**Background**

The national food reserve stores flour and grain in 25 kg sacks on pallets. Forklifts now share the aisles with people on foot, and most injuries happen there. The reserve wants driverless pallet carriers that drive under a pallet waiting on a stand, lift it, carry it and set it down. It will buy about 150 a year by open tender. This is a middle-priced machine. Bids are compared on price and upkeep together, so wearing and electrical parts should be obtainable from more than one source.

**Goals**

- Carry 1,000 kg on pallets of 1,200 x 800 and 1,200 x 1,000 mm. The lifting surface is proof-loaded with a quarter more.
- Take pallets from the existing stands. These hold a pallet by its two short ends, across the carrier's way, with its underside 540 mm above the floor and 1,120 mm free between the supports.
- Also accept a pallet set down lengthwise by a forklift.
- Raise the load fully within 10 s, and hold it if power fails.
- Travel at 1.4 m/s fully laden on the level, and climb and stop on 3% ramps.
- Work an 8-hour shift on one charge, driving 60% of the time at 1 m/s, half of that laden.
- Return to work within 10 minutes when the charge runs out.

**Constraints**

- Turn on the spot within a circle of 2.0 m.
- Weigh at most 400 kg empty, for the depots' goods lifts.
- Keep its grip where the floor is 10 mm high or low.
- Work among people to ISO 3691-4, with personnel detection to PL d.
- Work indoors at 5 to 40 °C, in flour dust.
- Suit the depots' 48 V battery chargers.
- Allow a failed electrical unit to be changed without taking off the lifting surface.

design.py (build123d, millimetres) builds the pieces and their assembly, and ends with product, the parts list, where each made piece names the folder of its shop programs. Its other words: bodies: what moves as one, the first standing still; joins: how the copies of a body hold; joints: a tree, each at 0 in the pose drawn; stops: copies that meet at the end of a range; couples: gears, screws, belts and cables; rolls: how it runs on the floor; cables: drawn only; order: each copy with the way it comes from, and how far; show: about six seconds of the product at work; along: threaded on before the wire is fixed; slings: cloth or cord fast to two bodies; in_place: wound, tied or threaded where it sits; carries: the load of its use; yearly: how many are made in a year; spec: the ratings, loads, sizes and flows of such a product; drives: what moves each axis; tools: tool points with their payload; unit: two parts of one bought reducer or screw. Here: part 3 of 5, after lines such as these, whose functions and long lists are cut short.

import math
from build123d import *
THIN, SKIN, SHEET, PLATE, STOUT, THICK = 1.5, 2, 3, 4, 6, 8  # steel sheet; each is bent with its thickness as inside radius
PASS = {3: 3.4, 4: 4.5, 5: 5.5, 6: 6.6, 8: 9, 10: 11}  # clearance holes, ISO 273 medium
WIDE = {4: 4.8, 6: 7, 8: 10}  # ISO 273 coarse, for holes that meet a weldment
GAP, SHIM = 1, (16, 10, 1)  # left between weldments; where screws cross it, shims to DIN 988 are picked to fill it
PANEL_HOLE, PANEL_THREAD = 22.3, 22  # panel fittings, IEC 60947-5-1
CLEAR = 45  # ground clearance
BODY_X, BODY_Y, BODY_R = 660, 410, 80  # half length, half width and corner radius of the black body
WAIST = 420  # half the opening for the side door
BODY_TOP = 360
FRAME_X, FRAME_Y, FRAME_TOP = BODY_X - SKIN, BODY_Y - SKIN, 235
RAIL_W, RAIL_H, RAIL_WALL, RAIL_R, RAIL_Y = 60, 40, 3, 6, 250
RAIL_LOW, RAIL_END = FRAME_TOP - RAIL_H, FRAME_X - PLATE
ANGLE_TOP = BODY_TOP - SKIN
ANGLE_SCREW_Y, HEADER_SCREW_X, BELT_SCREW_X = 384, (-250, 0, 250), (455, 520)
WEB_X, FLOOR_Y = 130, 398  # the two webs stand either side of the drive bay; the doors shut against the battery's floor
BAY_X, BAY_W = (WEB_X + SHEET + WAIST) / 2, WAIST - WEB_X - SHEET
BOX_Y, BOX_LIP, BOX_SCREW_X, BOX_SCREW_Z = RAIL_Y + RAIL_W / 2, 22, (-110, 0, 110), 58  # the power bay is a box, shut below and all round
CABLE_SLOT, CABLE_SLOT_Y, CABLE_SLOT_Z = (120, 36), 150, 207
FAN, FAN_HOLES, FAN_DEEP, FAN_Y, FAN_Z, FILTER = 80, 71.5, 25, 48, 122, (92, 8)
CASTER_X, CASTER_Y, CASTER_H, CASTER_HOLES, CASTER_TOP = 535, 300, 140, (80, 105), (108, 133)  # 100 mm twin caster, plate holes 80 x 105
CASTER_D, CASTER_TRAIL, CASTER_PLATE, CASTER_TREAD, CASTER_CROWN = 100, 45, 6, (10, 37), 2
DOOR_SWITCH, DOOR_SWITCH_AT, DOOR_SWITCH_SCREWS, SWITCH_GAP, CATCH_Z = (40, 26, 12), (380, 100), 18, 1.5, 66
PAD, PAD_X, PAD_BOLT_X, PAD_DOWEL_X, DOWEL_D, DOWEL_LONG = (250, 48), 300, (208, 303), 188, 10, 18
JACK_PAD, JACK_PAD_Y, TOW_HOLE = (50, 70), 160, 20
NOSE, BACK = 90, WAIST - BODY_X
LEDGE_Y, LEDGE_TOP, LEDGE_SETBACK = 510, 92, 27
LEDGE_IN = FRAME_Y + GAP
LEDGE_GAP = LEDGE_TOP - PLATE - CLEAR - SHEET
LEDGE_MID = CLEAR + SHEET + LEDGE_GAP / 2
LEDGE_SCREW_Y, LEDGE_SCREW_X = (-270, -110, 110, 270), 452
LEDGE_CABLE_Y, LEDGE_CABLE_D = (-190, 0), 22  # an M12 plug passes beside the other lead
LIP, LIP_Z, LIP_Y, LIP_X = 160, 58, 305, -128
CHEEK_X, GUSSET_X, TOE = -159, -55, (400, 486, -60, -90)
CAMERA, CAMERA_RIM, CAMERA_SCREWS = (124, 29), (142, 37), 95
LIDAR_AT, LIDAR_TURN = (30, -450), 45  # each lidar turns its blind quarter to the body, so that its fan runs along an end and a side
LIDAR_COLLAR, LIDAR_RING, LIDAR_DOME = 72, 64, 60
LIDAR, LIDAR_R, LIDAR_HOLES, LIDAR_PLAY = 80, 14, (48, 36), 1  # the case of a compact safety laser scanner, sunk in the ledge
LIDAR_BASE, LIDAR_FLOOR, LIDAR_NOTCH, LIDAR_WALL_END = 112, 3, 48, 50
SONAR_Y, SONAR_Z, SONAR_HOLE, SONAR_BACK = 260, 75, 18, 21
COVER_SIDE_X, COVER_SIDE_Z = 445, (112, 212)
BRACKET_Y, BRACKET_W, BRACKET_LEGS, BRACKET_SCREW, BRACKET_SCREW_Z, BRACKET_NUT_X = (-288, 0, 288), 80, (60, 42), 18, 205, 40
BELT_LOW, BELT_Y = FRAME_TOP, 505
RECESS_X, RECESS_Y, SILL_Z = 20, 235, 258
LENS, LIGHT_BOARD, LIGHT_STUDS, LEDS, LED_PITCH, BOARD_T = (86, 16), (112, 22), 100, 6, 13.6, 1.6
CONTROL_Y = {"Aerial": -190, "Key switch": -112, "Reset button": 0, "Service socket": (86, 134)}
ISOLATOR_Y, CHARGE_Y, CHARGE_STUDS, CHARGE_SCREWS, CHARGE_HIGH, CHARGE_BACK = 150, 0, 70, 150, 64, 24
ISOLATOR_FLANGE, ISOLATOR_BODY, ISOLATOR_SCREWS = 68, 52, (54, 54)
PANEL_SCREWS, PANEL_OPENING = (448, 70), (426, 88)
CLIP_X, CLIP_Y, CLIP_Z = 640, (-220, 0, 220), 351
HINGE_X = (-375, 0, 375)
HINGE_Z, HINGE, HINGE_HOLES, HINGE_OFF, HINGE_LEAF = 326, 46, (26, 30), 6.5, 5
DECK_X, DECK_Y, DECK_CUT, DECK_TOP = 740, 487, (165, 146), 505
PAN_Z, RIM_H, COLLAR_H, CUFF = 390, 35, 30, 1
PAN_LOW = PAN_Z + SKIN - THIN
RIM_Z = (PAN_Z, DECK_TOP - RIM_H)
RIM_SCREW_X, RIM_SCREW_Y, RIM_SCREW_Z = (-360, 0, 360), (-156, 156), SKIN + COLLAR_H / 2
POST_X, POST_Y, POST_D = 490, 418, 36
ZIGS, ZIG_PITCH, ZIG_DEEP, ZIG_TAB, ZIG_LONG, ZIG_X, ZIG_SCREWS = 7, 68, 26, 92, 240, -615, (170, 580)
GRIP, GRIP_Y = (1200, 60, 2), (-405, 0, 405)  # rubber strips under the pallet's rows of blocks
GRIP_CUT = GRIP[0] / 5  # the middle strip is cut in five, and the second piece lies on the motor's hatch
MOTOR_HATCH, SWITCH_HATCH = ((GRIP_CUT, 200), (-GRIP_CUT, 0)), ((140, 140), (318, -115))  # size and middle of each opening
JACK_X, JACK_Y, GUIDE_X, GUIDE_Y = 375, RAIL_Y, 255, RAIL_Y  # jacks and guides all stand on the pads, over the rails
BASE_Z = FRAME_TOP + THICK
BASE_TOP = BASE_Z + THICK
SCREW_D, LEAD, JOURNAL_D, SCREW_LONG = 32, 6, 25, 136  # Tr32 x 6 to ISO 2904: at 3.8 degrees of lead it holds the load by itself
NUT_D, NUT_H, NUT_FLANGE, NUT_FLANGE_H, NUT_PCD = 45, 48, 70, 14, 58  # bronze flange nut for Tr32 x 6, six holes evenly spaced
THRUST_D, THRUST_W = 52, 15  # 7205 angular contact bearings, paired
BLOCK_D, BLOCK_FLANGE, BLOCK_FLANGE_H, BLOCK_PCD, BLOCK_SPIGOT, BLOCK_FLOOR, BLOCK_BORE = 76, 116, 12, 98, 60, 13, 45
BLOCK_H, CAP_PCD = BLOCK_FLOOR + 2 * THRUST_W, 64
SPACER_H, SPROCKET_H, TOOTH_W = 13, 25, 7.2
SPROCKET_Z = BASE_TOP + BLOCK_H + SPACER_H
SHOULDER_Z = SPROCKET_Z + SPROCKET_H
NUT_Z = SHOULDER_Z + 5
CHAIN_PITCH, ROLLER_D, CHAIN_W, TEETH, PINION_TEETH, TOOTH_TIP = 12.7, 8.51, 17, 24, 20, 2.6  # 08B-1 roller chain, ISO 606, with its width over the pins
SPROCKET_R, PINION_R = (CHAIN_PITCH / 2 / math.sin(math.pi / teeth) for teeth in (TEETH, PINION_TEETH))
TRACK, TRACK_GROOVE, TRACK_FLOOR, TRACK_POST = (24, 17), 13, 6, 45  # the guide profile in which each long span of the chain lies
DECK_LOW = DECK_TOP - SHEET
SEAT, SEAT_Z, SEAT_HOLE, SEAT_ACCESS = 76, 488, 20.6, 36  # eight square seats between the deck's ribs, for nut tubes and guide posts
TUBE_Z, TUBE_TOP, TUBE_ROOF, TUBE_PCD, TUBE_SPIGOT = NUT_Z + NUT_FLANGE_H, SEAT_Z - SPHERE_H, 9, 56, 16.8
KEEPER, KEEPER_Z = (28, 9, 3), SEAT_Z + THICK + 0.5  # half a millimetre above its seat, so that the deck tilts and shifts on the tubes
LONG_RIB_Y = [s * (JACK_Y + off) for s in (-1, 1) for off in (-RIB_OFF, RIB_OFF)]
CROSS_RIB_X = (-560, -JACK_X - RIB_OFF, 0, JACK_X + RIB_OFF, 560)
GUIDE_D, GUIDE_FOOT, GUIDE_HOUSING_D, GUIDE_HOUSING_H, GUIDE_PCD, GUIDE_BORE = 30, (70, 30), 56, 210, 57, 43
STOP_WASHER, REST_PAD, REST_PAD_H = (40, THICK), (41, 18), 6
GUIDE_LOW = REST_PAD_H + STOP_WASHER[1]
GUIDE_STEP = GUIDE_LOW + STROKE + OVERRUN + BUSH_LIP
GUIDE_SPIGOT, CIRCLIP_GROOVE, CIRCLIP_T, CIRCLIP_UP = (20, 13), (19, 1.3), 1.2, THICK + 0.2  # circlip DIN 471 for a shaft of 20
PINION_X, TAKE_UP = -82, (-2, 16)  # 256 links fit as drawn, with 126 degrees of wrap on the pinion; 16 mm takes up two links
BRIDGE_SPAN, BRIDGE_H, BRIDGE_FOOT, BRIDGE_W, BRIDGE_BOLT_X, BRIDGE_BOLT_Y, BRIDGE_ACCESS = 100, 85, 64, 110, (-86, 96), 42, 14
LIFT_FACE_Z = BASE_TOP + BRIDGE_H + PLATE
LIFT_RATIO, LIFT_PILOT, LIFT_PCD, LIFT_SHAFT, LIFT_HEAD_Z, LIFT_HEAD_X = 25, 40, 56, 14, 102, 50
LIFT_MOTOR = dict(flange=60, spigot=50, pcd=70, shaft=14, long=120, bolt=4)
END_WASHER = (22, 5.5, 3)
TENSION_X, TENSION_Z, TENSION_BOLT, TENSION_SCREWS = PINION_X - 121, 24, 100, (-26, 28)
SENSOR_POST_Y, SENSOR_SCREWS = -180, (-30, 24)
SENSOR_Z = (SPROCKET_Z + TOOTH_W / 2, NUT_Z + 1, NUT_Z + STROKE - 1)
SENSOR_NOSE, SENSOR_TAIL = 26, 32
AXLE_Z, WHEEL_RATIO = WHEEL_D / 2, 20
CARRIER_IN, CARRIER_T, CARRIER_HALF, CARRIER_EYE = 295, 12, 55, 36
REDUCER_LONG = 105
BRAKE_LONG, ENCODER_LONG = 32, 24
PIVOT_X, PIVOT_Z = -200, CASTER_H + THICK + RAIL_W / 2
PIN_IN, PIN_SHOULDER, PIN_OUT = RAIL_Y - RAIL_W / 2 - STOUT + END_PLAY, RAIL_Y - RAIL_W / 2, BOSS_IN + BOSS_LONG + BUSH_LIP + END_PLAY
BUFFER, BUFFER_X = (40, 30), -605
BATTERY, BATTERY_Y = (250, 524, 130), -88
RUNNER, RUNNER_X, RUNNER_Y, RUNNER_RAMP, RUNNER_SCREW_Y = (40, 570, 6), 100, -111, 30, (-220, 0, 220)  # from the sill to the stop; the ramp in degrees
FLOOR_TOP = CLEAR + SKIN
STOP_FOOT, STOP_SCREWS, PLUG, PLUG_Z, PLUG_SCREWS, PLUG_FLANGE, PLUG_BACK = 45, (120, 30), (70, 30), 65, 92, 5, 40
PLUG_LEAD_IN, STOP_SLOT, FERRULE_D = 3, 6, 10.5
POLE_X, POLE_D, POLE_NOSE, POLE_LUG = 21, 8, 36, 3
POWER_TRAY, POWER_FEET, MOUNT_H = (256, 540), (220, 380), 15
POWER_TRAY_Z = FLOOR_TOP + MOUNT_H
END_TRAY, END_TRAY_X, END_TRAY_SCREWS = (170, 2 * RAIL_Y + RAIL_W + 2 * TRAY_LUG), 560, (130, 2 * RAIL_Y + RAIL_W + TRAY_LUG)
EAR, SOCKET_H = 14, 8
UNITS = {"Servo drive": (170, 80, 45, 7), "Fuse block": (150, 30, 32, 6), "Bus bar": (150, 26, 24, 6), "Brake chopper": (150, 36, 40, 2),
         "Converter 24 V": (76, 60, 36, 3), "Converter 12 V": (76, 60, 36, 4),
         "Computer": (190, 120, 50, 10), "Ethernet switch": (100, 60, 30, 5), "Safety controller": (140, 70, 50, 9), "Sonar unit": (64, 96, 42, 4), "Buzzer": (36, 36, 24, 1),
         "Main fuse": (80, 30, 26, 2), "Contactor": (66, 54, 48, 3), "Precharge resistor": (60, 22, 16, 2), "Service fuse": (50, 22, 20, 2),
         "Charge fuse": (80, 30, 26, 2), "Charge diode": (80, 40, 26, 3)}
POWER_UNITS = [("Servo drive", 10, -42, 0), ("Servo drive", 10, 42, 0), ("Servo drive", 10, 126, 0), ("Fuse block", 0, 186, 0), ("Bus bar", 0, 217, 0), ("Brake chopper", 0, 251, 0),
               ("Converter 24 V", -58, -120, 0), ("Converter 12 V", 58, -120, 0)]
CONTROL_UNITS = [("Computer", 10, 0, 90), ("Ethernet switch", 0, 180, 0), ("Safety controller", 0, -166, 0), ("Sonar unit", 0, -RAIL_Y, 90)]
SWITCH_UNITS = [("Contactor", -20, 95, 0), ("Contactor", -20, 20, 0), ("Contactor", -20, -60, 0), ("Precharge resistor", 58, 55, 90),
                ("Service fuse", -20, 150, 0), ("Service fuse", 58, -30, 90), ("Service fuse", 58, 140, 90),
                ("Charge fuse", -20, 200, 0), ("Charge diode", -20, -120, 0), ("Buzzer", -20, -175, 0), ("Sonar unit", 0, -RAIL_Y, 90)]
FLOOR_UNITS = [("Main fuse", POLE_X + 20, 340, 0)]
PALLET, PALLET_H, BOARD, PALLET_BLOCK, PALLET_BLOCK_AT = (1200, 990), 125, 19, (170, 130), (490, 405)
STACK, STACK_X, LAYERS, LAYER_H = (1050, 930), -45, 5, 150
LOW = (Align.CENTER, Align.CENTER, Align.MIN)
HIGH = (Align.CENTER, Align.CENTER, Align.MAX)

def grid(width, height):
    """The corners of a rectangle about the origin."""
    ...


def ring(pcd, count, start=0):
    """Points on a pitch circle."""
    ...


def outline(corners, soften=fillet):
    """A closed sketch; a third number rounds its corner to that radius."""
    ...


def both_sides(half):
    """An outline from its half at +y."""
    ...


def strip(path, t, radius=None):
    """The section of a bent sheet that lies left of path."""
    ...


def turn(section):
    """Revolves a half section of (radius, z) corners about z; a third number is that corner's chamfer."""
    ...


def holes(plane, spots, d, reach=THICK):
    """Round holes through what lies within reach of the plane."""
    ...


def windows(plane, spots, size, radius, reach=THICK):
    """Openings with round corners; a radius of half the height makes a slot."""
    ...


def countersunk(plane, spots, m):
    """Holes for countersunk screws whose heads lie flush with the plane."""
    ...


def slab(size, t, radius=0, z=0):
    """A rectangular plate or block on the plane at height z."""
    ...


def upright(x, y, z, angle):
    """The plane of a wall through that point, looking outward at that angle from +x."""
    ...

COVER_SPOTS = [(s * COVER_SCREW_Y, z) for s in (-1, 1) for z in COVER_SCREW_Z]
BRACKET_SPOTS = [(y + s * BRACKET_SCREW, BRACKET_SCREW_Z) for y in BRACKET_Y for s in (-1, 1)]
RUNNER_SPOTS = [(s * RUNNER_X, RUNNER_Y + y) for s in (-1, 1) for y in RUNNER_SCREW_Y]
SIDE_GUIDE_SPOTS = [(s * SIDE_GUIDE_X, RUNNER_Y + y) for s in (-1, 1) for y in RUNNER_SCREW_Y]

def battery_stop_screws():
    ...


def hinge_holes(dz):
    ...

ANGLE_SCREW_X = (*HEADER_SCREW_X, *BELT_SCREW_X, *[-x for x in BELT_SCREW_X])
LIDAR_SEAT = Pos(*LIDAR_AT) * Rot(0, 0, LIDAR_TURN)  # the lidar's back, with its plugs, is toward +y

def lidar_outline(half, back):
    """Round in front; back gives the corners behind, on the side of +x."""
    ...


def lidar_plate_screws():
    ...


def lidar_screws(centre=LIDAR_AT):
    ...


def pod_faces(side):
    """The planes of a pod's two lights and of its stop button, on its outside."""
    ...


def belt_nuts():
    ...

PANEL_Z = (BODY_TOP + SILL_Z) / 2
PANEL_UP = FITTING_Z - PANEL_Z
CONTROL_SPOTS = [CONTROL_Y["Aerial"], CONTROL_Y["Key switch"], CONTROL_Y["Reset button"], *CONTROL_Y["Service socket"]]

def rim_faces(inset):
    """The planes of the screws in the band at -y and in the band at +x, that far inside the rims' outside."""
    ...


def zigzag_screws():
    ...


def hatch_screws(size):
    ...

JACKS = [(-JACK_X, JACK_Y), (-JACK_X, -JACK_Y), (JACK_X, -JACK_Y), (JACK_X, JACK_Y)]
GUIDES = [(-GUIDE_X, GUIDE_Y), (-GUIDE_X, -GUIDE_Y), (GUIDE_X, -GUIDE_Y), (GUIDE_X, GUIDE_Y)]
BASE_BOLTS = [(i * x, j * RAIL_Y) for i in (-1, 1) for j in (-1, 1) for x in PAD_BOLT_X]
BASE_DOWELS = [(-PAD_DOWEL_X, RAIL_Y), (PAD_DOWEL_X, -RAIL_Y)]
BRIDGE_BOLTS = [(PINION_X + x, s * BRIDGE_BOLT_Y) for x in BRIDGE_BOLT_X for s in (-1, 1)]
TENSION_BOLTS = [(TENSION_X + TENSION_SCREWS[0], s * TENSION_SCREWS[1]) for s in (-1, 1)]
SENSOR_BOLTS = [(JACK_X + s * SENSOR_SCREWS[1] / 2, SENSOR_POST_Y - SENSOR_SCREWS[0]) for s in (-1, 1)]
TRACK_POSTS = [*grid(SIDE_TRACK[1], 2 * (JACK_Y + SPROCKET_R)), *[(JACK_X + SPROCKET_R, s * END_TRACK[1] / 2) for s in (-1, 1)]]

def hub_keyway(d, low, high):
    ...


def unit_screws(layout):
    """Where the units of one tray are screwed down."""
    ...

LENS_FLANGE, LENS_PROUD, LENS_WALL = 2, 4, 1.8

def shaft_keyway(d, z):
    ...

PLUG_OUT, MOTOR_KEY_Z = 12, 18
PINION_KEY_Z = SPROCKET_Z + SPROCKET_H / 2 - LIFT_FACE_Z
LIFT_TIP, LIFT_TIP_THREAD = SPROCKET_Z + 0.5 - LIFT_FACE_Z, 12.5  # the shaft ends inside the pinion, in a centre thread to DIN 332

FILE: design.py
def make_lift_reducer_output():
    with BuildPart() as output:
        shoulder = SHOULDER_Z - LIFT_FACE_Z
        turn([(0, LIFT_TIP), (LIFT_SHAFT / 2, LIFT_TIP, 0.5), (LIFT_SHAFT / 2, shoulder), (8.5, shoulder), (8.5, 20.1), (23, 20.1), (23, 63.9), (8.5, 63.9), (8.5, LIFT_HEAD_Z + 12),
              (0, LIFT_HEAD_Z + 12)])
        holes(Plane.XY.offset(LIFT_TIP), [(0, 0)], 5, LIFT_TIP_THREAD)
        shaft_keyway(LIFT_SHAFT, PINION_KEY_Z)
    return output.part


# ================================================================ lead screws and chain
JOURNAL_LONG, JOURNAL_THREAD = SPROCKET_H + SPACER_H + 2 * THRUST_W, 11


def make_lead_screw():
    """Rolled, and bought with its end machined; z = 0 is the shoulder, and the thread is left undrawn"""
    with BuildPart() as screw:
        end = -JOURNAL_LONG - JOURNAL_THREAD
        turn([(0, end), (JOURNAL_D / 2, end, 1), (JOURNAL_D / 2, 0), (SCREW_D / 2, 0), (SCREW_D / 2, SCREW_LONG, 1), (0, SCREW_LONG)])
        shaft_keyway(JOURNAL_D, -SPROCKET_H / 2)
    return screw.part


def make_lead_nut():
    with BuildPart() as nut:
        bore, body = SCREW_D / 2 + 0.05, NUT_D / 2 - 0.03
        turn([(bore, 0), (NUT_FLANGE / 2, 0, 0.5), (NUT_FLANGE / 2, NUT_FLANGE_H), (body, NUT_FLANGE_H), (body, NUT_H, 1), (bore, NUT_H)])
        holes(Plane.XY, ring(NUT_PCD, 6), PASS[6], NUT_FLANGE_H)
    return nut.part


def sprocket(teeth, radius, bore, hub):
    with BuildPart() as wheel:
        with BuildSketch():
            Circle(radius + TOOTH_TIP)
            with PolarLocations(radius, teeth):
                Circle(ROLLER_D / 2 + 0.05, mode=Mode.SUBTRACT)
                Polygon((-1.8, -3.85), (4, -6.6), (4, 6.6), (-1.8, 3.85), align=None, mode=Mode.SUBTRACT)
        extrude(amount=TOOTH_W)
        Cylinder(hub / 2, SPROCKET_H, align=LOW)
        holes(Plane.XY, [(0, 0)], bore + 0.04, SPROCKET_H)
        hub_keyway(bore, 0, SPROCKET_H)
    return wheel.part


def make_sprocket():
    return sprocket(TEETH, SPROCKET_R, JOURNAL_D, 45)


def make_pinion():
    return sprocket(PINION_TEETH, PINION_R, LIFT_SHAFT, 34)


# the wheels that the chain goes round, each with its radius: outside the four screws, and inward round the pinion between the front two
CHAIN_WHEELS = [(Vector(PINION_X, 0), -PINION_R), *[(Vector(*JACKS[k]), SPROCKET_R) for k in (1, 2, 3, 0)]]


def chain_line():
    """The chain's pitch line."""
    spans = []
    for (a, p), (b, q) in zip(CHAIN_WHEELS, CHAIN_WHEELS[1:] + CHAIN_WHEELS[:1]):
        way = (b - a).normalized().rotate(Axis.Z, -math.degrees(math.asin((q - p) / (b - a).length)))
        right = Vector(way.Y, -way.X)
        spans.append((a + right * p, b + right * q, way))
    with BuildLine() as line:
        for (start, end, way), following in zip(spans, spans[1:] + spans[:1]):
            Line(start, end)
            TangentArc(end, following[0], tangent=way)
    return line.wire()


def make_chain():
    """Its side plates and pin ends are drawn as two bands, and its rollers only between the sprockets"""
    line, wide = chain_line(), TOOTH_W + 0.1
    plates = (CHAIN_W - wide) / 2
    links = 2 * round(line.length / CHAIN_PITCH / 2)
    pins = [line.position_at(k / links) for k in range(links)]
    free = [p for p in pins if all((p - centre).length > abs(r) + 8 for centre, r in CHAIN_WHEELS)]
    with BuildPart() as chain:
        with BuildSketch(Plane.XY.offset(wide / 2)) as band:
            add(Face(line.offset_2d(5.5)))
            add(Face(line.offset_2d(-5.5)), mode=Mode.SUBTRACT)
        extrude(amount=plates)
        mirror(about=Plane.XY)
        with Locations(*free):
            Cylinder(ROLLER_D / 2, wide)
    return chain.part


def make_chain_guide(long, span):
    """The chain lies on the floor of its groove, level with the teeth."""
    with BuildPart() as guide:
        slab((long, TRACK[0]), TRACK[1])
        with Locations((0, 0, TRACK_FLOOR)):
            Box(long, TRACK_GROOVE, TRACK[1], align=LOW, mode=Mode.SUBTRACT)
        countersunk(Plane.XY.offset(TRACK_FLOOR), [(-span / 2, 0), (span / 2, 0)], 5)
    return guide.part


def make_proximity_switch():
    with BuildPart() as switch:
        turn([(0, SENSOR_NOSE), (6, SENSOR_NOSE, 0.5), (6, -24), (4.5, -24), (4.5, -SENSOR_TAIL), (0, -SENSOR_TAIL)])
    return switch.part


def door_block(gap):
    """A case whose end at +x stands so far off the shut door."""
    with BuildPart() as case:
        with Locations((FRAME_Y - gap - DOOR_SWITCH_AT[0] - DOOR_SWITCH[0] / 2, 0)):
            Box(*DOOR_SWITCH, align=LOW)
        holes(Plane.XY, [(0, s * DOOR_SWITCH_SCREWS / 2) for s in (-1, 1)], WIDE[4], DOOR_SWITCH[2])
    return case.part


def make_door_switch():
    return door_block(SWITCH_GAP)


def make_door_catch():
    """Its magnet holds the steel door on its stop, against the spring of the sheet."""
    return door_block(0)


# ================================================================ casters
def make_caster_plate():
    with BuildPart() as plate:
        slab(CASTER_TOP, -CASTER_PLATE, 12)
        turn([(0, -CASTER_PLATE), (42, -CASTER_PLATE), (42, -18, 2), (12, -18), (12, -32), (17, -32), (17, -36), (0, -36)])
        holes(Plane.XY, grid(*CASTER_HOLES), PASS[10])
    return plate.part


CASTER_AXLE = Location((CASTER_TRAIL, 0, CASTER_D / 2 - CASTER_H), (90, 0, 0))


def make_caster_fork():
    """One leg between the twin wheels, which trail toward +x, with their axle."""
    with BuildPart() as fork:
        axle = CASTER_AXLE.position.Z
        turn([(12.05, -18.05), (42, -18.05, 2), (42, -31.95, 2), (12.05, -31.95)])
        leg = [(-40, -30), (-19, -30), (-19, -38), (19, -38), (19, -30), (38, -30), (CASTER_TRAIL + 22, axle - 20, 18), (CASTER_TRAIL - 30, axle - 20, 18)]
        extrude(Plane.XZ * outline(leg), amount=8, both=True)
        revolve(Plane.XY.offset(axle) * Pos(CASTER_TRAIL, 0) * outline(both_sides([(0, 36), (14, 36), (14, 32.05), (10, 32.05)])), Axis(CASTER_AXLE.position, (0, 1, 0)))
    return fork.part


def make_caster_wheels():
    """One of a pair; each turns by itself, and its crowned tread swivels without scrubbing."""
    (inner, outer), r = CASTER_TREAD, CASTER_D / 2
    with BuildPart() as wheel:
        with BuildSketch(Plane.XZ):
            with BuildLine():
                Polyline((r - CASTER_CROWN, outer), (36, outer), (33, 32), (10.05, 32), (10.05, 8.05), (18, 8.05), (18, inner), (r - CASTER_CROWN, inner))
                ThreePointArc((r - CASTER_CROWN, inner), (r, (inner + outer) / 2), (r - CASTER_CROWN, outer))
            make_face()
        revolve(axis=Axis.Z)
    return wheel.part


# ================================================================ sensors and fittings; a fitting's panel is z = 0, and +z is outside
LIDAR_BODY, LIDAR_COLLAR_TOP, LIDAR_RING_TOP, LIDAR_THREAD = 40, 46, 55, 10
LIDAR_PLUG_X, LIDAR_PLUG_Z = {"Ethernet": -12, "safety": 12}, LEDGE_GAP / 2 - LIDAR_FLOOR


def make_lidar():
    """A safety laser scanner whose fan of 270 degrees is centred on -y; only its collar, ring and dome stand above the ledge."""
    with BuildPart() as lidar:
        extrude(lidar_outline(LIDAR / 2, [(LIDAR / 2, LIDAR / 2, LIDAR_R)]), amount=LIDAR_BODY)
        collar, rim = LIDAR_COLLAR / 2, LIDAR_RING / 2
        turn([(0, LIDAR_BODY), (collar, LIDAR_BODY), (collar, LIDAR_COLLAR_TOP), (rim, LIDAR_COLLAR_TOP), (rim, LIDAR_RING_TOP, 1), (0, LIDAR_RING_TOP)])
        with Locations((0, 0, LIDAR_BODY)), PolarLocations(collar, 24):
            Box(2, 4, LIDAR_COLLAR_TOP - LIDAR_BODY, align=LOW, mode=Mode.SUBTRACT)  # cooling ribs
        holes(Plane.XY, grid(*LIDAR_HOLES), 3, LIDAR_THREAD)
        holes(Plane.XZ.offset(-LIDAR / 2), [(x, LIDAR_PLUG_Z) for x in LIDAR_PLUG_X.values()], 14, 2)  # M12 sockets: D-coded, and A-coded with 17 poles
    return lidar.part


def make_lidar_dome():
    with BuildPart() as dome:
        revolve(Plane.XZ * outline([(0, 0), (LIDAR_DOME / 2, 0), (LIDAR_DOME / 2, 32, LIDAR_DOME / 2 - 1), (0, 32)]), Axis.Z)
    return dome.part


def make_sonar():
    """Black, and nearly flush with the ledge's web"""
    with BuildPart() as sonar:
        body = SONAR_HOLE / 2 - 0.2
        turn([(0, -SONAR_BACK), (body, -SONAR_BACK, 1), (body, 0), (11, 0), (11, 1.5, 0.8), (0, 1.5)])
    return sonar.part


def make_camera():
    with BuildPart() as camera:
        with BuildSketch():
            SlotOverall(*CAMERA)
        extrude(amount=-LEDGE_SETBACK)
        with BuildSketch(Plane.XY.offset(0.7)):
            SlotOverall(*CAMERA_RIM)
        extrude(amount=2.5)
        with BuildSketch():
            SlotOverall(*CAMERA)
        extrude(amount=1)
        windows(Plane.XY.offset(3.2), [(0, 0)], (CAMERA_RIM[0] - 9, CAMERA_RIM[1] - 9), (CAMERA_RIM[1] - 9) / 2, 2)
        holes(Plane.XY.offset(-LEDGE_SETBACK), [(s * CAMERA_SCREWS / 2, 0) for s in (-1, 1)], 4)
    return camera.part


def make_camera_glass():
    with BuildPart() as glass:
        with BuildSketch():
            SlotOverall(CAMERA_RIM[0] - 9, CAMERA_RIM[1] - 9)
        extrude(amount=1.5)
        holes(Plane.XY.offset(1.5), [(-47.5, 0), (-12, 0), (10, 0), (47.5, 0)], 13, 0.4)
    return glass.part


BARREL, FITTING_BACK, STOP_HEAD = 14, 36, 33


def fitting(head):
    """A panel fitting with an M22 barrel; head is the half section of what shows."""
    with BuildPart() as unit:
        turn([(0, -FITTING_BACK), (10, -FITTING_BACK, 1), (10, -BARREL), (PANEL_THREAD / 2, -BARREL), (PANEL_THREAD / 2, 0), *head])
    return unit.part


def make_stop_button():
    return fitting([(15, 0), (15, 20), (24, 22), (24, STOP_HEAD, 3), (12, STOP_HEAD + 1), (12, STOP_HEAD - 1), (0, STOP_HEAD - 1)])


def make_stop_lamp():
    with BuildPart() as lamp:
        revolve(Plane.XZ * outline([(0, 0), (12, 0), (12, 7, 5), (0, 7)]), Axis.Z)
    return lamp.part


def make_aerial():
    return fitting([(22, 0), (22, 26, 3), (18, 26), (12, 68, 3), (0, 68)])


def make_key_switch():
    with BuildPart() as switch:
        add(fitting([(20, 0), (20, 14, 2), (15, 14), (8, 32, 1), (0, 32)]))
        windows(Plane.XY.offset(32), [(0, 0)], (9, 2), 1, 4)
    return switch.part


def make_reset_button():
    return fitting([(20, 0), (20, 15, 2), (15, 15), (15, 19, 1.5), (0, 19)])


def make_service_socket():
    """With its screw cap on, and the cap's tether."""
    with BuildPart() as socket:
        add(fitting([(17, 0), (17, 6), (14, 6), (14, 12), (17, 12), (17, 32, 2), (0, 32)]))
        with Locations(Location((0, -21, 15), (0, 90, 0))):
            Torus(10, 1.3)
    return socket.part


def make_isolator():
    with BuildPart() as isolator:
        slab((ISOLATOR_FLANGE, ISOLATOR_FLANGE), THICK, 6)
        turn([(0, -FITTING_BACK), (ISOLATOR_BODY / 2, -FITTING_BACK, 2), (ISOLATOR_BODY / 2, 14, 2), (0, 14)])
        slab((14, 48), 20, 5, 14)
        holes(Plane.XY, grid(*ISOLATOR_SCREWS), PASS[4])
    return isolator.part


def make_charge_block():
    with BuildPart() as block:
        slab((CHARGE_SCREWS + 24, 60), 8, 6)
        slab((CHARGE_SCREWS - 24, 60), CHARGE_HIGH, 6)
        with Locations(*[(s * CHARGE_STUDS / 2, 0) for s in (-1, 1)]):
            Cylinder(8, 16, align=HIGH)
            Cylinder(4, 2 * CHARGE_HIGH, mode=Mode.SUBTRACT)
        holes(Plane.XY, [(s * CHARGE_SCREWS / 2, 0) for s in (-1, 1)], PASS[6])
    return block.part


def make_charge_pad():
    """Its stud goes through the block and takes the cable's lug."""
    with BuildPart() as pad:
        slab((44, 48), 4, 4)
        Cylinder(4, CHARGE_HIGH + CHARGE_BACK, align=HIGH)
    return pad.part


def hinge_leaf(side):
    """One leaf of a friction hinge whose pin lies along x; the wall is at +y."""
    with Locations((0, HINGE_OFF - HINGE_LEAF / 2, side * (HINGE / 2 + 7) / 2)):
        Box(HINGE, HINGE_LEAF, HINGE / 2 - 7)
    holes(Plane.XZ, [(s * HINGE_HOLES[0] / 2, side * HINGE_HOLES[1] / 2) for s in (-1, 1)], PASS[4])


def knuckle(side, low, high):
    with BuildSketch(Plane.YZ.offset(low)) as sketch:
        Circle(HINGE_OFF - 0.3)
        with Locations((HINGE_OFF - HINGE_LEAF / 2, side * 4)):
            Rectangle(HINGE_LEAF, 7)
    extrude(sketch.sketch, amount=high - low)


def make_fixed_leaf():
    with BuildPart() as leaf:
        hinge_leaf(1)
        knuckle(1, -HINGE / 2, -10)
        knuckle(1, 10, HINGE / 2)
        Cylinder(3, HINGE, rotation=(0, 90, 0))
    return leaf.part


def make_door_leaf():
    with BuildPart() as leaf:
        hinge_leaf(-1)
        knuckle(-1, -9.95, 9.95)
        holes(Plane.YZ, [(0, 0)], 6.04, HINGE)
    return leaf.part


# ================================================================ electrical units
def socket_x(name, k):
    long, _, _, count = UNITS[name]
    return long * ((k + 0.5) / count - 0.5)

def make_unit(name, fins=0, ports=()):
    """A case with an ear at each end and a row of keyed sockets or studs on top; ports are further sockets."""
    long, wide, high, count = UNITS[name]
    with BuildPart() as unit:
        slab((long, wide), high, 4)
        slab((long + 2 * EAR, min(wide, 40) - 2), SHEET, 3)
        holes(Plane.XY, [(s * (long + EAR) / 2, 0) for s in (-1, 1)], PASS[4])
        with Locations(*[(socket_x(name, k), 0, high) for k in range(count)], *[(x, y, high) for x, y in ports]):
            Cylinder(7, SOCKET_H, align=LOW)
            with Locations((0, 7, 0)):
                Box(2, 2, SOCKET_H, align=LOW)
        if fins:
            with Locations(*[(0, s * (14 + 7 * k), high) for s in (-1, 1) for k in range(fins)]):
                Box(long, 4, 20, mode=Mode.SUBTRACT)
    return unit.part


def make_battery():
    with BuildPart() as battery:
        slab(BATTERY[:2], BATTERY[2], 8)
        windows(Plane.XZ.offset(-BATTERY[1] / 2), [(0, PLUG_Z - RUNNER[2])], (PLUG[0] + 2.4, PLUG[1] + 2.4), 4, 18)
        face = Plane.XZ.offset(-BATTERY[1] / 2)
        holes(face, [(s * POLE_X, PLUG_Z - RUNNER[2]) for s in (-1, 1)], POLE_D, POLE_NOSE)
        holes(face, [(s * PLUG_SCREWS / 2, PLUG_Z - RUNNER[2]) for s in (-1, 1)], 12, 5)
        front = -BATTERY[1] / 2
        handle = strip([(-70, front + 2), (-70, front - 36), (70, front - 36), (70, front + 2)], 8)
        extrude(Plane.XY.offset(80) * handle, amount=16)
    return battery.part


def make_battery_socket():
    """Blind-mate socket with floating contacts; z = 0 is its flange, and its nose, which finds the pack, points to -z."""
    with BuildPart() as socket:
        slab((PLUG_SCREWS + 14, PLUG[1] + 8), PLUG_FLANGE, 4)
        slab(PLUG, PLUG_BACK + 18, 4, -18)
        chamfer(socket.edges().group_by(Axis.Z)[0], PLUG_LEAD_IN)
        holes(Plane.XY, [(s * PLUG_SCREWS / 2, 0) for s in (-1, 1)], PASS[5])
        holes(Plane.XY, [(s * POLE_X, 0) for s in (-1, 1)], POLE_D, PLUG_BACK)
    return socket.part


def make_battery_pole():
    """A pin that goes into the pack, with the cable's lug at its back."""
    with BuildPart() as pole:
        turn([(0, -POLE_NOSE), (POLE_D / 2, -POLE_NOSE, 1), (POLE_D / 2, PLUG_BACK), (10, PLUG_BACK), (10, PLUG_BACK + POLE_LUG), (0, PLUG_BACK + POLE_LUG)])
    return pole.part


def make_fan():
    with BuildPart() as fan:
        slab((FAN, FAN), FAN_DEEP, 4)
        holes(Plane.XY, [(0, 0)], FAN - 4, FAN_DEEP)
        holes(Plane.XY, grid(FAN_HOLES, FAN_HOLES), PASS[4], FAN_DEEP)
        Cylinder(17, FAN_DEEP - 2, align=LOW)
        with PolarLocations(27, 4):
            Box(24, 4, 3, align=LOW)
        with Locations((0, 0, 13)), PolarLocations(26, 7):
            Box(21, 20, 1.2, rotation=(35, 0, 0))
    return fan.part


def make_fan_filter():
    """Its frame clings to the bulkhead over the tips of the fan's screws; the fleece is left undrawn"""
    with BuildPart() as frame:
        slab((FILTER[0], FILTER[0]), FILTER[1], 6)
        windows(Plane.XY, [(0, 0)], (FAN + 2, FAN + 2), 4, FILTER[1] - 2)
        windows(Plane.XY, [(0, 10 * k) for k in range(-3, 4)], (FAN - 4, 8), 2)
    return frame.part


def make_buffer():
    with BuildPart() as buffer:
        turn([(0, -20), (4, -20, 0.8), (4, 0), (BUFFER[0] / 2, 0), (BUFFER[0] / 2, BUFFER[1]), (0, BUFFER[1])])
    return buffer.part


def make_rubber_mount():
    with BuildPart() as mount:
        turn([(0, -8), (3, -8), (3, 0), (10, 0), (10, MOUNT_H), (3, MOUNT_H), (3, MOUNT_H - 9), (0, MOUNT_H - 9)])
    return mount.part


# ================================================================ the load
def make_pallet():
    with BuildPart() as pallet:
        (block_x, block_y), (at_x, at_y) = PALLET_BLOCK, PALLET_BLOCK_AT
        long, wide = 2 * at_x + block_x, 2 * at_y + block_y
        with GridLocations(at_x, 0, 3, 1):
            Box(block_x, wide, BOARD, align=LOW)
        with GridLocations(at_x, at_y, 3, 3):
            Box(block_x, block_y, PALLET_H - BOARD, align=LOW)
        with Locations((0, 0, PALLET_H - BOARD)):
            with GridLocations(0, at_y, 1, 3):
                Box(long, block_y, 14, align=HIGH)
            with GridLocations((PALLET[0] - 190) / 4, 0, 5, 1):
                Box(190, PALLET[1], BOARD, align=LOW)
    return pallet.part


def make_sacks():
    """Five layers of sacks in stretch film, laid in bond."""
    with BuildPart() as stack:
        for layer in range(LAYERS):
            along, across = (3, 2) if layer % 2 else (2, 3)
            long, wide = STACK[0] / along, STACK[1] / across
            with BuildPart(mode=Mode.PRIVATE) as sack:
                Box(long + 12, wide + 12, LAYER_H + 12, align=LOW)
                fillet(sack.edges(), 58 + layer)
            with Locations((0, 0, layer * LAYER_H)), GridLocations(long, wide, along, across):
                add(sack.part)
        with Locations((0, 0, 20)):
            Box(STACK[0] - 70, STACK[1] - 70, LAYERS * LAYER_H - 40, align=LOW)
    return stack.part


# ================================================================ where every copy stands
UP, DOWN, FLIP = (0, 0, 1), (0, 0, -1), Rot(180, 0, 0)


def at(frames, *places):
    """Each place in each frame, frame by frame."""
    return [frame * (p.location if isinstance(p, Plane) else p) for frame in frames for p in places]


def level(z, spots=((0, 0),), flip=False):
    return [Pos(x, y, z) * Rot(180 * flip, 0, 0) for x, y in spots]


def each_side(inner, t, x=0, z=0):
    """Left and right, for a flat piece that is drawn as seen from the left and lies from inner outward."""
    return [Pos(x, y, z) * Rot(90, 0, 0) for y in (-inner, inner + t)]


def outward(x, z):
    """Left and right, for a flat piece whose +y is outward, over a caster."""
    return [Pos(x, -CASTER_Y, z + THICK) * FLIP, Pos(x, CASTER_Y, z)]


ENDS = [Rot(0, 0, 180), Location()]  # front, rear
SIDES = [Location(), Rot(0, 0, 180)]  # left, right
FACES = at(ENDS, Pos(BODY_X, 0, 0))
FRONT, REAR = FACES[:1], FACES[1:]
LEDGES, BELTS = at(FACES, Pos(0, 0, CLEAR + SHEET)), at(FACES, Pos(0, 0, BELT_LOW + SKIN))
LIGHTS = at(BELTS, *pod_faces(1)[0][::-1], *pod_faces(-1)[0])
STOPS = at(BELTS, pod_faces(1)[1], pod_faces(-1)[1])
PANEL = upright(RECESS_X, 0, PANEL_Z, 0)
CONTROLS = at(at(FRONT, PANEL), *level(0, [(y, PANEL_UP) for y in CONTROL_SPOTS]))
REAR_AERIAL, ISOLATOR, CHARGER = at(at(REAR, PANEL), *level(0, [(y, PANEL_UP) for y in (CONTROL_Y["Aerial"], ISOLATOR_Y, CHARGE_Y)]))
CAMERAS = at(FRONT, upright(NOSE, 0, LEDGE_MID, 0))
HINGES = at(SIDES, *[Pos(x, -BODY_Y - HINGE_OFF, HINGE_Z) for x in HINGE_X])
AXLES = at(SIDES, Pos(0, 0, AXLE_Z) * Rot(90, 0, 0))
WHEEL_MOTORS = at(AXLES, Pos(0, 0, CARRIER_IN - REDUCER_LONG))
LIFT_MOTORS = [Pos(PINION_X - LIFT_HEAD_X, 0, LIFT_FACE_Z + LIFT_HEAD_Z) * Rot(0, 90, 0)]
PIVOTS = at([Pos(PIVOT_X, 0, PIVOT_Z)], Rot(90, 0, 0), Rot(-90, 0, 0))
CASTERS = level(CASTER_H, grid(2 * CASTER_X, 2 * CASTER_Y))
JACK_AXES, GUIDE_AXES, PINION_AXIS = level(0, JACKS), level(0, GUIDES), level(0, [(PINION_X, 0)])
SENSORS = [upright(JACK_X, SENSOR_POST_Y, z, -90).location for z in SENSOR_Z]
SENSOR_SET = [JACK_Y + SENSOR_POST_Y - SENSOR_NOSE - SWITCH_GAP - target for target in (SPROCKET_R + TOOTH_TIP, NUT_FLANGE / 2, NUT_FLANGE / 2)]
DOOR_SWITCHES, DOOR_CATCHES = ([Plane((WEB_X, s * DOOR_SWITCH_AT[0], z), (0, s, 0), (-1, 0, 0)).location for s in (-1, 1)] for z in (DOOR_SWITCH_AT[1], CATCH_Z))
TRACK_Z = BASE_TOP + TRACK_POST
COLLAR_INSIDE = [[face.location * FLIP for face in band] for band in rim_faces(SKIN + CUFF + SHEET)]
BATTERY_BAY = [Pos(BAY_X, 0, 0)]
FANS = [upright(-WAIST, s * FAN_Y, FAN_Z, 0).location for s in (-1, 1)]
PLUG_AT = upright(BAY_X, BATTERY_Y + BATTERY[1] / 2 + SHEET, FLOOR_TOP + PLUG_Z, 90).location
TRAYS = [Pos(-BAY_X, 0, POWER_TRAY_Z), Pos(-END_TRAY_X, 0, FRAME_TOP), Pos(END_TRAY_X, 0, FRAME_TOP)]
LAYOUTS = list(zip(TRAYS, (POWER_UNITS, CONTROL_UNITS, SWITCH_UNITS)))
SITES = [*[(tray * Pos(0, 0, SHEET), layout) for tray, layout in LAYOUTS], (Pos(BAY_X, 0, FLOOR_TOP), FLOOR_UNITS)]

AT = {
    # frame
    "Rail": at(SIDES, Pos(0, -RAIL_Y, RAIL_LOW + RAIL_H / 2)),
    "Front bulkhead": at(ENDS[:1], Pos(WAIST, 0, 0)),
    "Bulkhead": at(ENDS[1:], Pos(WAIST, 0, 0)),
    "Front web": at(ENDS[:1], Pos(WEB_X, 0, 0)),
    "Web": at(ENDS[1:], Pos(WEB_X, 0, 0)),
    "End plate": at(ENDS, Pos(RAIL_END, 0, 0)),
    "Tray floor": [Pos(-BAY_X, 0, CLEAR)],
    "Battery floor": [Pos(BAY_X, 0, CLEAR)],
    "Caster shelf": outward(CASTER_X, CASTER_H),
    "Caster leg": level(CASTER_H + THICK, [(CASTER_X, -RAIL_Y), (CASTER_X, RAIL_Y)]),
    "Lift pad": at(ENDS, *level(FRAME_TOP, [(PAD_X, RAIL_Y), (PAD_X, -RAIL_Y)])),
    "Hanger": each_side(BOX_Y, STOUT),
    "Pivot lug": each_side(PIN_SHOULDER - STOUT, STOUT, PIVOT_X, PIVOT_Z),
    "Jack pad": at(ENDS, *level(CLEAR, [(RAIL_END, -JACK_PAD_Y), (RAIL_END, JACK_PAD_Y)])),
    "Top angle": at(SIDES, Pos(0, -FRAME_Y, ANGLE_TOP)),
    "Tray lug": at(at(ENDS, Pos(END_TRAY_X, 0, 0)), *level(FRAME_TOP - THICK, grid(*END_TRAY_SCREWS))),
    **{name: at([end], *[upright(COVER_SIDE_X, s * (FRAME_Y - PLATE), z, -90 * s) for s in (-1, 1) for z in COVER_SIDE_Z]) for name, end in zip(("Front bulkhead nut", "Bulkhead nut"), ENDS)},
    "End plate nut": at(ENDS, *[upright(RAIL_END, y, z, 180) for y, z in COVER_SPOTS + BRACKET_SPOTS]),
    "Angle nut": at(SIDES, *level(ANGLE_TOP - SHEET, [(x, -ANGLE_SCREW_Y) for x in ANGLE_SCREW_X], True)),
    "Tray floor nut": at([Pos(-BAY_X, 0, 0)], *level(CLEAR, grid(*POWER_FEET), True)),
    "Battery floor nut": at(BATTERY_BAY, *level(CLEAR, battery_stop_screws(), True)),
    "Runner nut": at(BATTERY_BAY, *level(CLEAR, RUNNER_SPOTS, True)),
    "Floor nut": at(BATTERY_BAY, *level(CLEAR, SIDE_GUIDE_SPOTS + unit_screws(FLOOR_UNITS), True)),
    "Lip nut": [upright(x - BAY_X, s * (BOX_Y - SKIN), BOX_SCREW_Z, -90 * s).location for s in (-1, 1) for x in BOX_SCREW_X],
    "Side cover": each_side(BOX_Y, SHEET, -BAY_X),
    "Side cover screw": [upright(x - BAY_X, s * (BOX_Y + SHEET), BOX_SCREW_Z, 90 * s).location for s in (-1, 1) for x in BOX_SCREW_X],
    "Grommet": at(ENDS, *[upright(WAIST, s * CABLE_SLOT_Y, CABLE_SLOT_Z, 0) for s in (-1, 1)]),
    "Web grommet": [*at(ENDS, *[upright(WEB_X, s * CABLE_SLOT_Y, CABLE_SLOT_Z, 0) for s in (-1, 1)]), *at(ENDS[:1], upright(WEB_X, 0, CABLE_SLOT_Z, 0))],
    # ledges
    "Ledge sole": at(FACES, Pos(0, 0, CLEAR)),
    "Ledge wall": LEDGES,
    "Ledge web": LEDGES,
    "Camera box": at(LEDGES[:1], Pos(NOSE, 0, 0)),
    "Ledge nose": at(LEDGES[1:], Pos(NOSE, 0, 0)),
    "Ledge gusset": at(LEDGES, *level(0, [(x, s * (LEDGE_Y + LEDGE_IN + PLATE) / 2) for x, s in ((BACK + PLATE / 2, 1), (BACK + PLATE / 2, -1), (GUSSET_X, -1))])),
    "Ledge cheek": at(LEDGES, Pos(CHEEK_X, -LEDGE_Y, 0)),
    "Ledge lip": at(FACES, *level(LIP_Z, [(NOSE - LEDGE_SETBACK, s * LIP_Y) for s in (-1, 1)]), Pos(LIP_X, LEDGE_Y - LEDGE_SETBACK, LIP_Z) * Rot(0, 0, 90)),
    "Ledge top": at(FACES, Pos(0, 0, LEDGE_TOP - PLATE)),
    "Ledge screw": at(ENDS, *[upright(RAIL_END, y, LEDGE_MID, 180) for y in LEDGE_SCREW_Y], *[upright(LEDGE_SCREW_X, s * (FRAME_Y - PLATE), LEDGE_MID, -90 * s) for s in (-1, 1)]),
    "Ledge nut": at(ENDS, *[upright(FRAME_X + PLATE, y, LEDGE_MID, 0) for y in LEDGE_SCREW_Y], *[upright(LEDGE_SCREW_X, s * (LEDGE_IN + PLATE), LEDGE_MID, 90 * s) for s in (-1, 1)]),
    "Ledge shim": at(ENDS, *[upright(LEDGE_SCREW_X, s * FRAME_Y, LEDGE_MID, 90 * s) for s in (-1, 1)]),
    "Cable bush": at(ENDS, *[upright(RAIL_END, y, LEDGE_MID, 0) for y in LEDGE_CABLE_Y]),
    "Lidar base": at(LEDGES, Pos(*LIDAR_AT, 0)),
    "Lidar": at(LEDGES, LIDAR_SEAT * Pos(0, 0, LIDAR_FLOOR)),
    "Lidar dome": at(LEDGES, LIDAR_SEAT * Pos(0, 0, LIDAR_FLOOR + LIDAR_RING_TOP)),
    "Lidar screw": at(FACES, *level(CLEAR, lidar_screws(), True)),
    "Lidar plate": at(FACES, LIDAR_SEAT * Pos(0, 0, LEDGE_TOP)),
    "Lidar plate screw": at(at(FACES, LIDAR_SEAT), *level(LEDGE_TOP + SKIN, lidar_plate_screws())),
    "Sonar": at(FACES, *[upright(NOSE - LEDGE_SETBACK, s * SONAR_Y, SONAR_Z, 0) for s in (-1, 1)]),
    "Camera": CAMERAS,
    "Camera glass": at(CAMERAS, Pos(0, 0, 1.2)),
    "Camera screw": at(CAMERAS, *level(-LEDGE_SETBACK - SHEET, [(s * CAMERA_SCREWS / 2, 0) for s in (-1, 1)], True)),
    # covers
    "End cover": at(FACES, Pos(0, 0, LEDGE_TOP)),
    "Cover screw": at(FACES, *[upright(0, y, z, 0) for y, z in COVER_SPOTS],
                      *[upright(COVER_SIDE_X - BODY_X, s * BODY_Y, z, 90 * s) for s in (-1, 1) for z in COVER_SIDE_Z]),
    "Belt floor": at(FACES, Pos(0, 0, BELT_LOW)),
    "Pod wall A": BELTS,
    "Pod wall B": BELTS,
    "Sill": at(FACES, Pos(NOSE, 0, SILL_Z)),
    "Panel frame": at(FACES, PANEL.offset(-SKIN)),
    "Frame nut": at(at(FACES, PANEL), *level(-SKIN - SHEET, grid(*PANEL_SCREWS), True)),
    "Panel screw": at(at(FACES, PANEL), *level(0, grid(*PANEL_SCREWS))),
    "Cable clip": at(ENDS, *level(ANGLE_TOP, [(CLIP_X, y) for y in CLIP_Y])),
    "Control panel": at(FRONT, PANEL),
    "Charge panel": at(REAR, PANEL),
    "Belt top": at(FACES, Pos(0, 0, ANGLE_TOP)),
    "Belt nut": at(BELTS, *level(0, belt_nuts())),
    "Post nut": at(ENDS, *level(ANGLE_TOP, [(POST_X, -POST_Y), (POST_X, POST_Y)], True)),
    "Belt bracket": at(FACES, *level(BELT_LOW, [(0, y) for y in BRACKET_Y])),
    "Belt screw": at(FACES, *level(BELT_LOW - SHEET, belt_nuts(), True)),
    "Bracket screw": at(FACES, *[upright(SHEET, y, z, 0) for y, z in BRACKET_SPOTS]),
    "Top screw": at(ENDS, *level(BODY_TOP, [(x, s * ANGLE_SCREW_Y) for x in BELT_SCREW_X for s in (-1, 1)], False)),
    "Light stud": at(LIGHTS, *level(0, [(s * LIGHT_STUDS / 2, 0) for s in (-1, 1)], True)),
    "Lens": at(LIGHTS, Pos(0, 0, -SKIN)),
    "Light board": at(LIGHTS, Pos(0, 0, -SKIN - LENS_FLANGE - BOARD_T)),
    "Light nut": at(LIGHTS, *level(-SKIN - LENS_FLANGE - BOARD_T, [(s * LIGHT_STUDS / 2, 0) for s in (-1, 1)], True)),
    "Stop button": STOPS,
    "Stop lamp": at(STOPS, Pos(0, 0, STOP_HEAD - 1)),
    "Stop nut": at(STOPS, *level(-SKIN, flip=True)),
    "Aerial": [CONTROLS[0], REAR_AERIAL],
    "Key switch": CONTROLS[1:2],
    "Reset button": CONTROLS[2:3],
    "Service socket": CONTROLS[3:],
    "Isolator": [ISOLATOR],
    "Control nut": at(CONTROLS, *level(-SKIN, flip=True)),
    "Rear panel nut": at([REAR_AERIAL], *level(-SKIN, flip=True)),
    "Isolator nut": at([ISOLATOR], *level(-SKIN, grid(*ISOLATOR_SCREWS), True)),
    "Isolator screw": at([ISOLATOR], *level(THICK, grid(*ISOLATOR_SCREWS))),
    "Charge block": [CHARGER],
    "Charge pad": at([CHARGER], *level(CHARGE_HIGH, [(s * CHARGE_STUDS / 2, 0) for s in (-1, 1)])),
    "Charge nut": at([CHARGER], *level(-SKIN, [(s * CHARGE_SCREWS / 2, 0) for s in (-1, 1)], True)),
    "Charge screw": at([CHARGER], *level(8, [(s * CHARGE_SCREWS / 2, 0) for s in (-1, 1)])),
    "Header": at(SIDES, Pos(0, -BODY_Y, BODY_TOP)),
    "Header screw": at(SIDES, *level(BODY_TOP, [(x, -ANGLE_SCREW_Y) for x in HEADER_SCREW_X])),
    "Door": at(SIDES, Pos(0, -BODY_Y, HINGE_Z)),
    "Door nut": at(SIDES, *[upright(x, -FRAME_Y, z, 90) for x, z in hinge_holes(HINGE_Z - HINGE_HOLES[1] / 2)]),
    "Fixed leaf": HINGES,
    "Door leaf": HINGES,
    "Door screw": at(SIDES, *[upright(x, -BODY_Y - HINGE_LEAF, z, -90) for x, z in hinge_holes(HINGE_Z - HINGE_HOLES[1] / 2)]),
    "Hinge screw": at(SIDES, *[upright(x, -BODY_Y - HINGE_LEAF, z, -90) for x, z in hinge_holes(HINGE_Z + HINGE_HOLES[1] / 2)]),
    "Door switch": DOOR_SWITCHES,
    "Door catch": DOOR_CATCHES,
    "Door switch screw": at(DOOR_SWITCHES + DOOR_CATCHES, *level(DOOR_SWITCH[2], [(0, s * DOOR_SWITCH_SCREWS / 2) for s in (-1, 1)])),
    # pan, bellows and deck; of collars, rims and their screws the lower come first
    "Post": level(BODY_TOP, grid(2 * POST_X, 2 * POST_Y)),
    "Post screw": level(PAN_Z + SKIN, grid(2 * POST_X, 2 * POST_Y)),
    "Pan": level(PAN_LOW),
    "Neck": at(ENDS, *level(BODY_TOP + GAP)),
    "Zigzag": [Pos(ZIG_X, 0, PAN_LOW)],
    "Zigzag nut": level(PAN_Z + SKIN, zigzag_screws()),
    "Zigzag screw": level(PAN_LOW - SHEET, zigzag_screws(), True),
    "Side collar": [p for z in RIM_Z for p in at(SIDES, Pos(0, -DECK_Y, z + SKIN))],
    "End collar": [p for z in RIM_Z for p in at(ENDS, Pos(DECK_X, 0, z + SKIN))],
    "Side collar nut": [p for z in RIM_Z for p in at(at(SIDES, Pos(0, 0, z + RIM_SCREW_Z)), *COLLAR_INSIDE[0])],
    "End collar nut": [p for z in RIM_Z for p in at(at(ENDS, Pos(0, 0, z + RIM_SCREW_Z)), *COLLAR_INSIDE[1])],
    "Side rim": [p for z in RIM_Z for p in at(SIDES, Pos(0, -DECK_Y, z))],
    "End rim": [p for z in RIM_Z for p in at(ENDS, Pos(DECK_X, 0, z))],
    "Rim screw": [p for z in RIM_Z for band in rim_faces(0) for p in at(at(SIDES, Pos(0, 0, z + RIM_SCREW_Z)), *band)],
    "Bellows": level(PAN_Z),
    "Deck plate": level(DECK_LOW),
    "Long rib": level(DECK_LOW, [(0, y) for y in LONG_RIB_Y]),
    "Cross rib": at(level(DECK_LOW, [(x, 0) for x in CROSS_RIB_X]), Rot(0, 0, 90)),
    "Deck seat": level(SEAT_Z, JACKS + GUIDES),
    "Motor hatch frame": level(DECK_LOW, [MOTOR_HATCH[1]]),
    "Switch hatch frame": level(DECK_LOW, [SWITCH_HATCH[1]]),
    "Motor hatch": level(DECK_LOW, [MOTOR_HATCH[1]]),
    "Switch hatch": level(DECK_LOW, [SWITCH_HATCH[1]]),
    "Hatch screw": level(DECK_TOP, [(x + u, y + v) for size, (x, y) in (MOTOR_HATCH, SWITCH_HATCH) for u, v in hatch_screws(size)]),
    "Deck plug": level(DECK_TOP, BRIDGE_BOLTS[2:]),
    "Grip strip": level(DECK_TOP, [(0, y) for y in GRIP_Y[::2]]),
    "Short grip strip": level(DECK_TOP, [(k * GRIP_CUT, 0) for k in range(-2, 3)]),
    "Conical seat": level(TUBE_TOP, JACKS),
    "Spherical washer": level(TUBE_TOP, JACKS),
    "Keeper washer": level(KEEPER_Z, JACKS),
    "Deck screw": level(KEEPER_Z + KEEPER[2], JACKS),
    "Circlip": level(SEAT_Z + CIRCLIP_UP, GUIDES),
    # lift
    "Lift base": level(BASE_Z),
    "Dowel": level(FRAME_TOP, BASE_DOWELS),
    "Base screw": level(BASE_TOP, BASE_BOLTS),
    "Bearing block": level(BASE_TOP, JACKS),
    "Block screw": at(JACK_AXES, *level(BASE_TOP + BLOCK_FLANGE_H, ring(BLOCK_PCD, 4, 45))),
    "Thrust inner": at(JACK_AXES, *[Pos(0, 0, BASE_TOP + BLOCK_FLOOR + k * THRUST_W) for k in (0, 1)]),
    "Thrust outer": at(JACK_AXES, *[Pos(0, 0, BASE_TOP + BLOCK_FLOOR + k * THRUST_W) for k in (0, 1)]),
    "Bearing cap": level(BASE_TOP + BLOCK_H, JACKS),
    "Cap screw": at(JACK_AXES, *level(BASE_TOP + BLOCK_H + PLATE, ring(CAP_PCD, 4))),
    "Lead screw": level(SHOULDER_Z, JACKS),
    "Lead nut": level(NUT_Z, JACKS),
    "Screw key": level(SHOULDER_Z - SPROCKET_H / 2, JACKS),
    "Sprocket": level(SPROCKET_Z, JACKS),
    "Spacer": level(BASE_TOP + BLOCK_H, JACKS),
    "Screw lock nut": level(BASE_TOP + BLOCK_FLOOR, JACKS, True),
    "Nut tube": level(TUBE_Z, JACKS),
    "Flange screw": at(JACK_AXES, *level(NUT_Z, ring(NUT_PCD, 6), True)),
    "Yoke": [Pos(x, y, TUBE_TOP) * Rot(0, 0, 180 * (x > 0)) for x, y in JACKS],
    "Yoke screw": at(JACK_AXES, *level(TUBE_TOP + SHEET, ring(TUBE_PCD, 2, 45))),
    "Guide housing": level(BASE_TOP, GUIDES),
    "Guide screw": at(GUIDE_AXES, *level(BASE_Z, ring(GUIDE_PCD, 4, 45), True)),
    "Guide bush": at(GUIDE_AXES, Pos(0, 0, BASE_TOP + GUIDE_STEP) * FLIP, Pos(0, 0, BASE_TOP + GUIDE_HOUSING_H)),
    "Guide post": level(BASE_TOP + GUIDE_LOW, GUIDES),
    "Stop washer": level(BASE_TOP + GUIDE_LOW, GUIDES, True),
    "Stop screw": level(BASE_TOP + GUIDE_LOW - STOP_WASHER[1], GUIDES, True),
    "Rest pad": level(BASE_TOP, GUIDES),
    "Motor bridge": at(PINION_AXIS, *level(BASE_TOP)),
    "Bridge screw": level(BASE_TOP + PLATE, BRIDGE_BOLTS),
    "Lift reducer": at(PINION_AXIS, *level(LIFT_FACE_Z)),
    "Lift reducer output": at(PINION_AXIS, *level(LIFT_FACE_Z)),
    "Lift reducer input": LIFT_MOTORS,
    "Lift reducer screw": at(PINION_AXIS, *level(LIFT_FACE_Z - PLATE, ring(LIFT_PCD, 4, 45), True)),
    "Lift stator": LIFT_MOTORS,
    "Lift rotor": LIFT_MOTORS,
    "Lift motor key": at(LIFT_MOTORS, *level(MOTOR_KEY_Z)),
    "Lift brake": at(LIFT_MOTORS, *level(-LIFT_MOTOR["long"])),
    "Lift encoder": at(LIFT_MOTORS, *level(-LIFT_MOTOR["long"] - BRAKE_LONG)),
    "Lift motor screw": at(LIFT_MOTORS, *level(-8, ring(LIFT_MOTOR["pcd"], 4, 45), True)),
    "Pinion": at(PINION_AXIS, *level(SPROCKET_Z)),
    "Pinion key": at(PINION_AXIS, *level(LIFT_FACE_Z + PINION_KEY_Z)),
    "Pinion washer": at(PINION_AXIS, *level(SPROCKET_Z, flip=True)),
    "Pinion screw": at(PINION_AXIS, *level(SPROCKET_Z - END_WASHER[2], flip=True)),
    "Guide spacer": level(BASE_TOP, TRACK_POSTS),
    "Side chain guide": level(TRACK_Z, [(0, s * (JACK_Y + SPROCKET_R)) for s in (-1, 1)]),
    "End chain guide": [Pos(JACK_X + SPROCKET_R, 0, TRACK_Z) * Rot(0, 0, 90)],
    "Chain guide screw": level(TRACK_Z + TRACK_FLOOR, TRACK_POSTS),
    "Chain": level(SPROCKET_Z + TOOTH_W / 2),
    "Tension lug": [Pos(TENSION_X, 0, BASE_TOP)],
    "Tension bolt": [upright(PINION_X - BRIDGE_SPAN / 2 - PLATE - TENSION_BOLT, 0, BASE_TOP + TENSION_Z, 180).location],
    "Lug nut": [upright(TENSION_X, 0, BASE_TOP + TENSION_Z, 0).location],
    "Tension nut": [upright(TENSION_X - PLATE, 0, BASE_TOP + TENSION_Z, 180).location],
    "Lug screw": level(BASE_TOP + PLATE, TENSION_BOLTS) + level(BASE_TOP + SHEET, SENSOR_BOLTS),
    "Sensor post": [Pos(JACK_X, SENSOR_POST_Y, BASE_TOP) * Rot(0, 0, -90)],
    "Proximity switch": [place * Pos(0, 0, out) for place, out in zip(SENSORS, SENSOR_SET)],
    "Switch nut": at(SENSORS, Location(), Pos(0, 0, -SHEET) * FLIP),
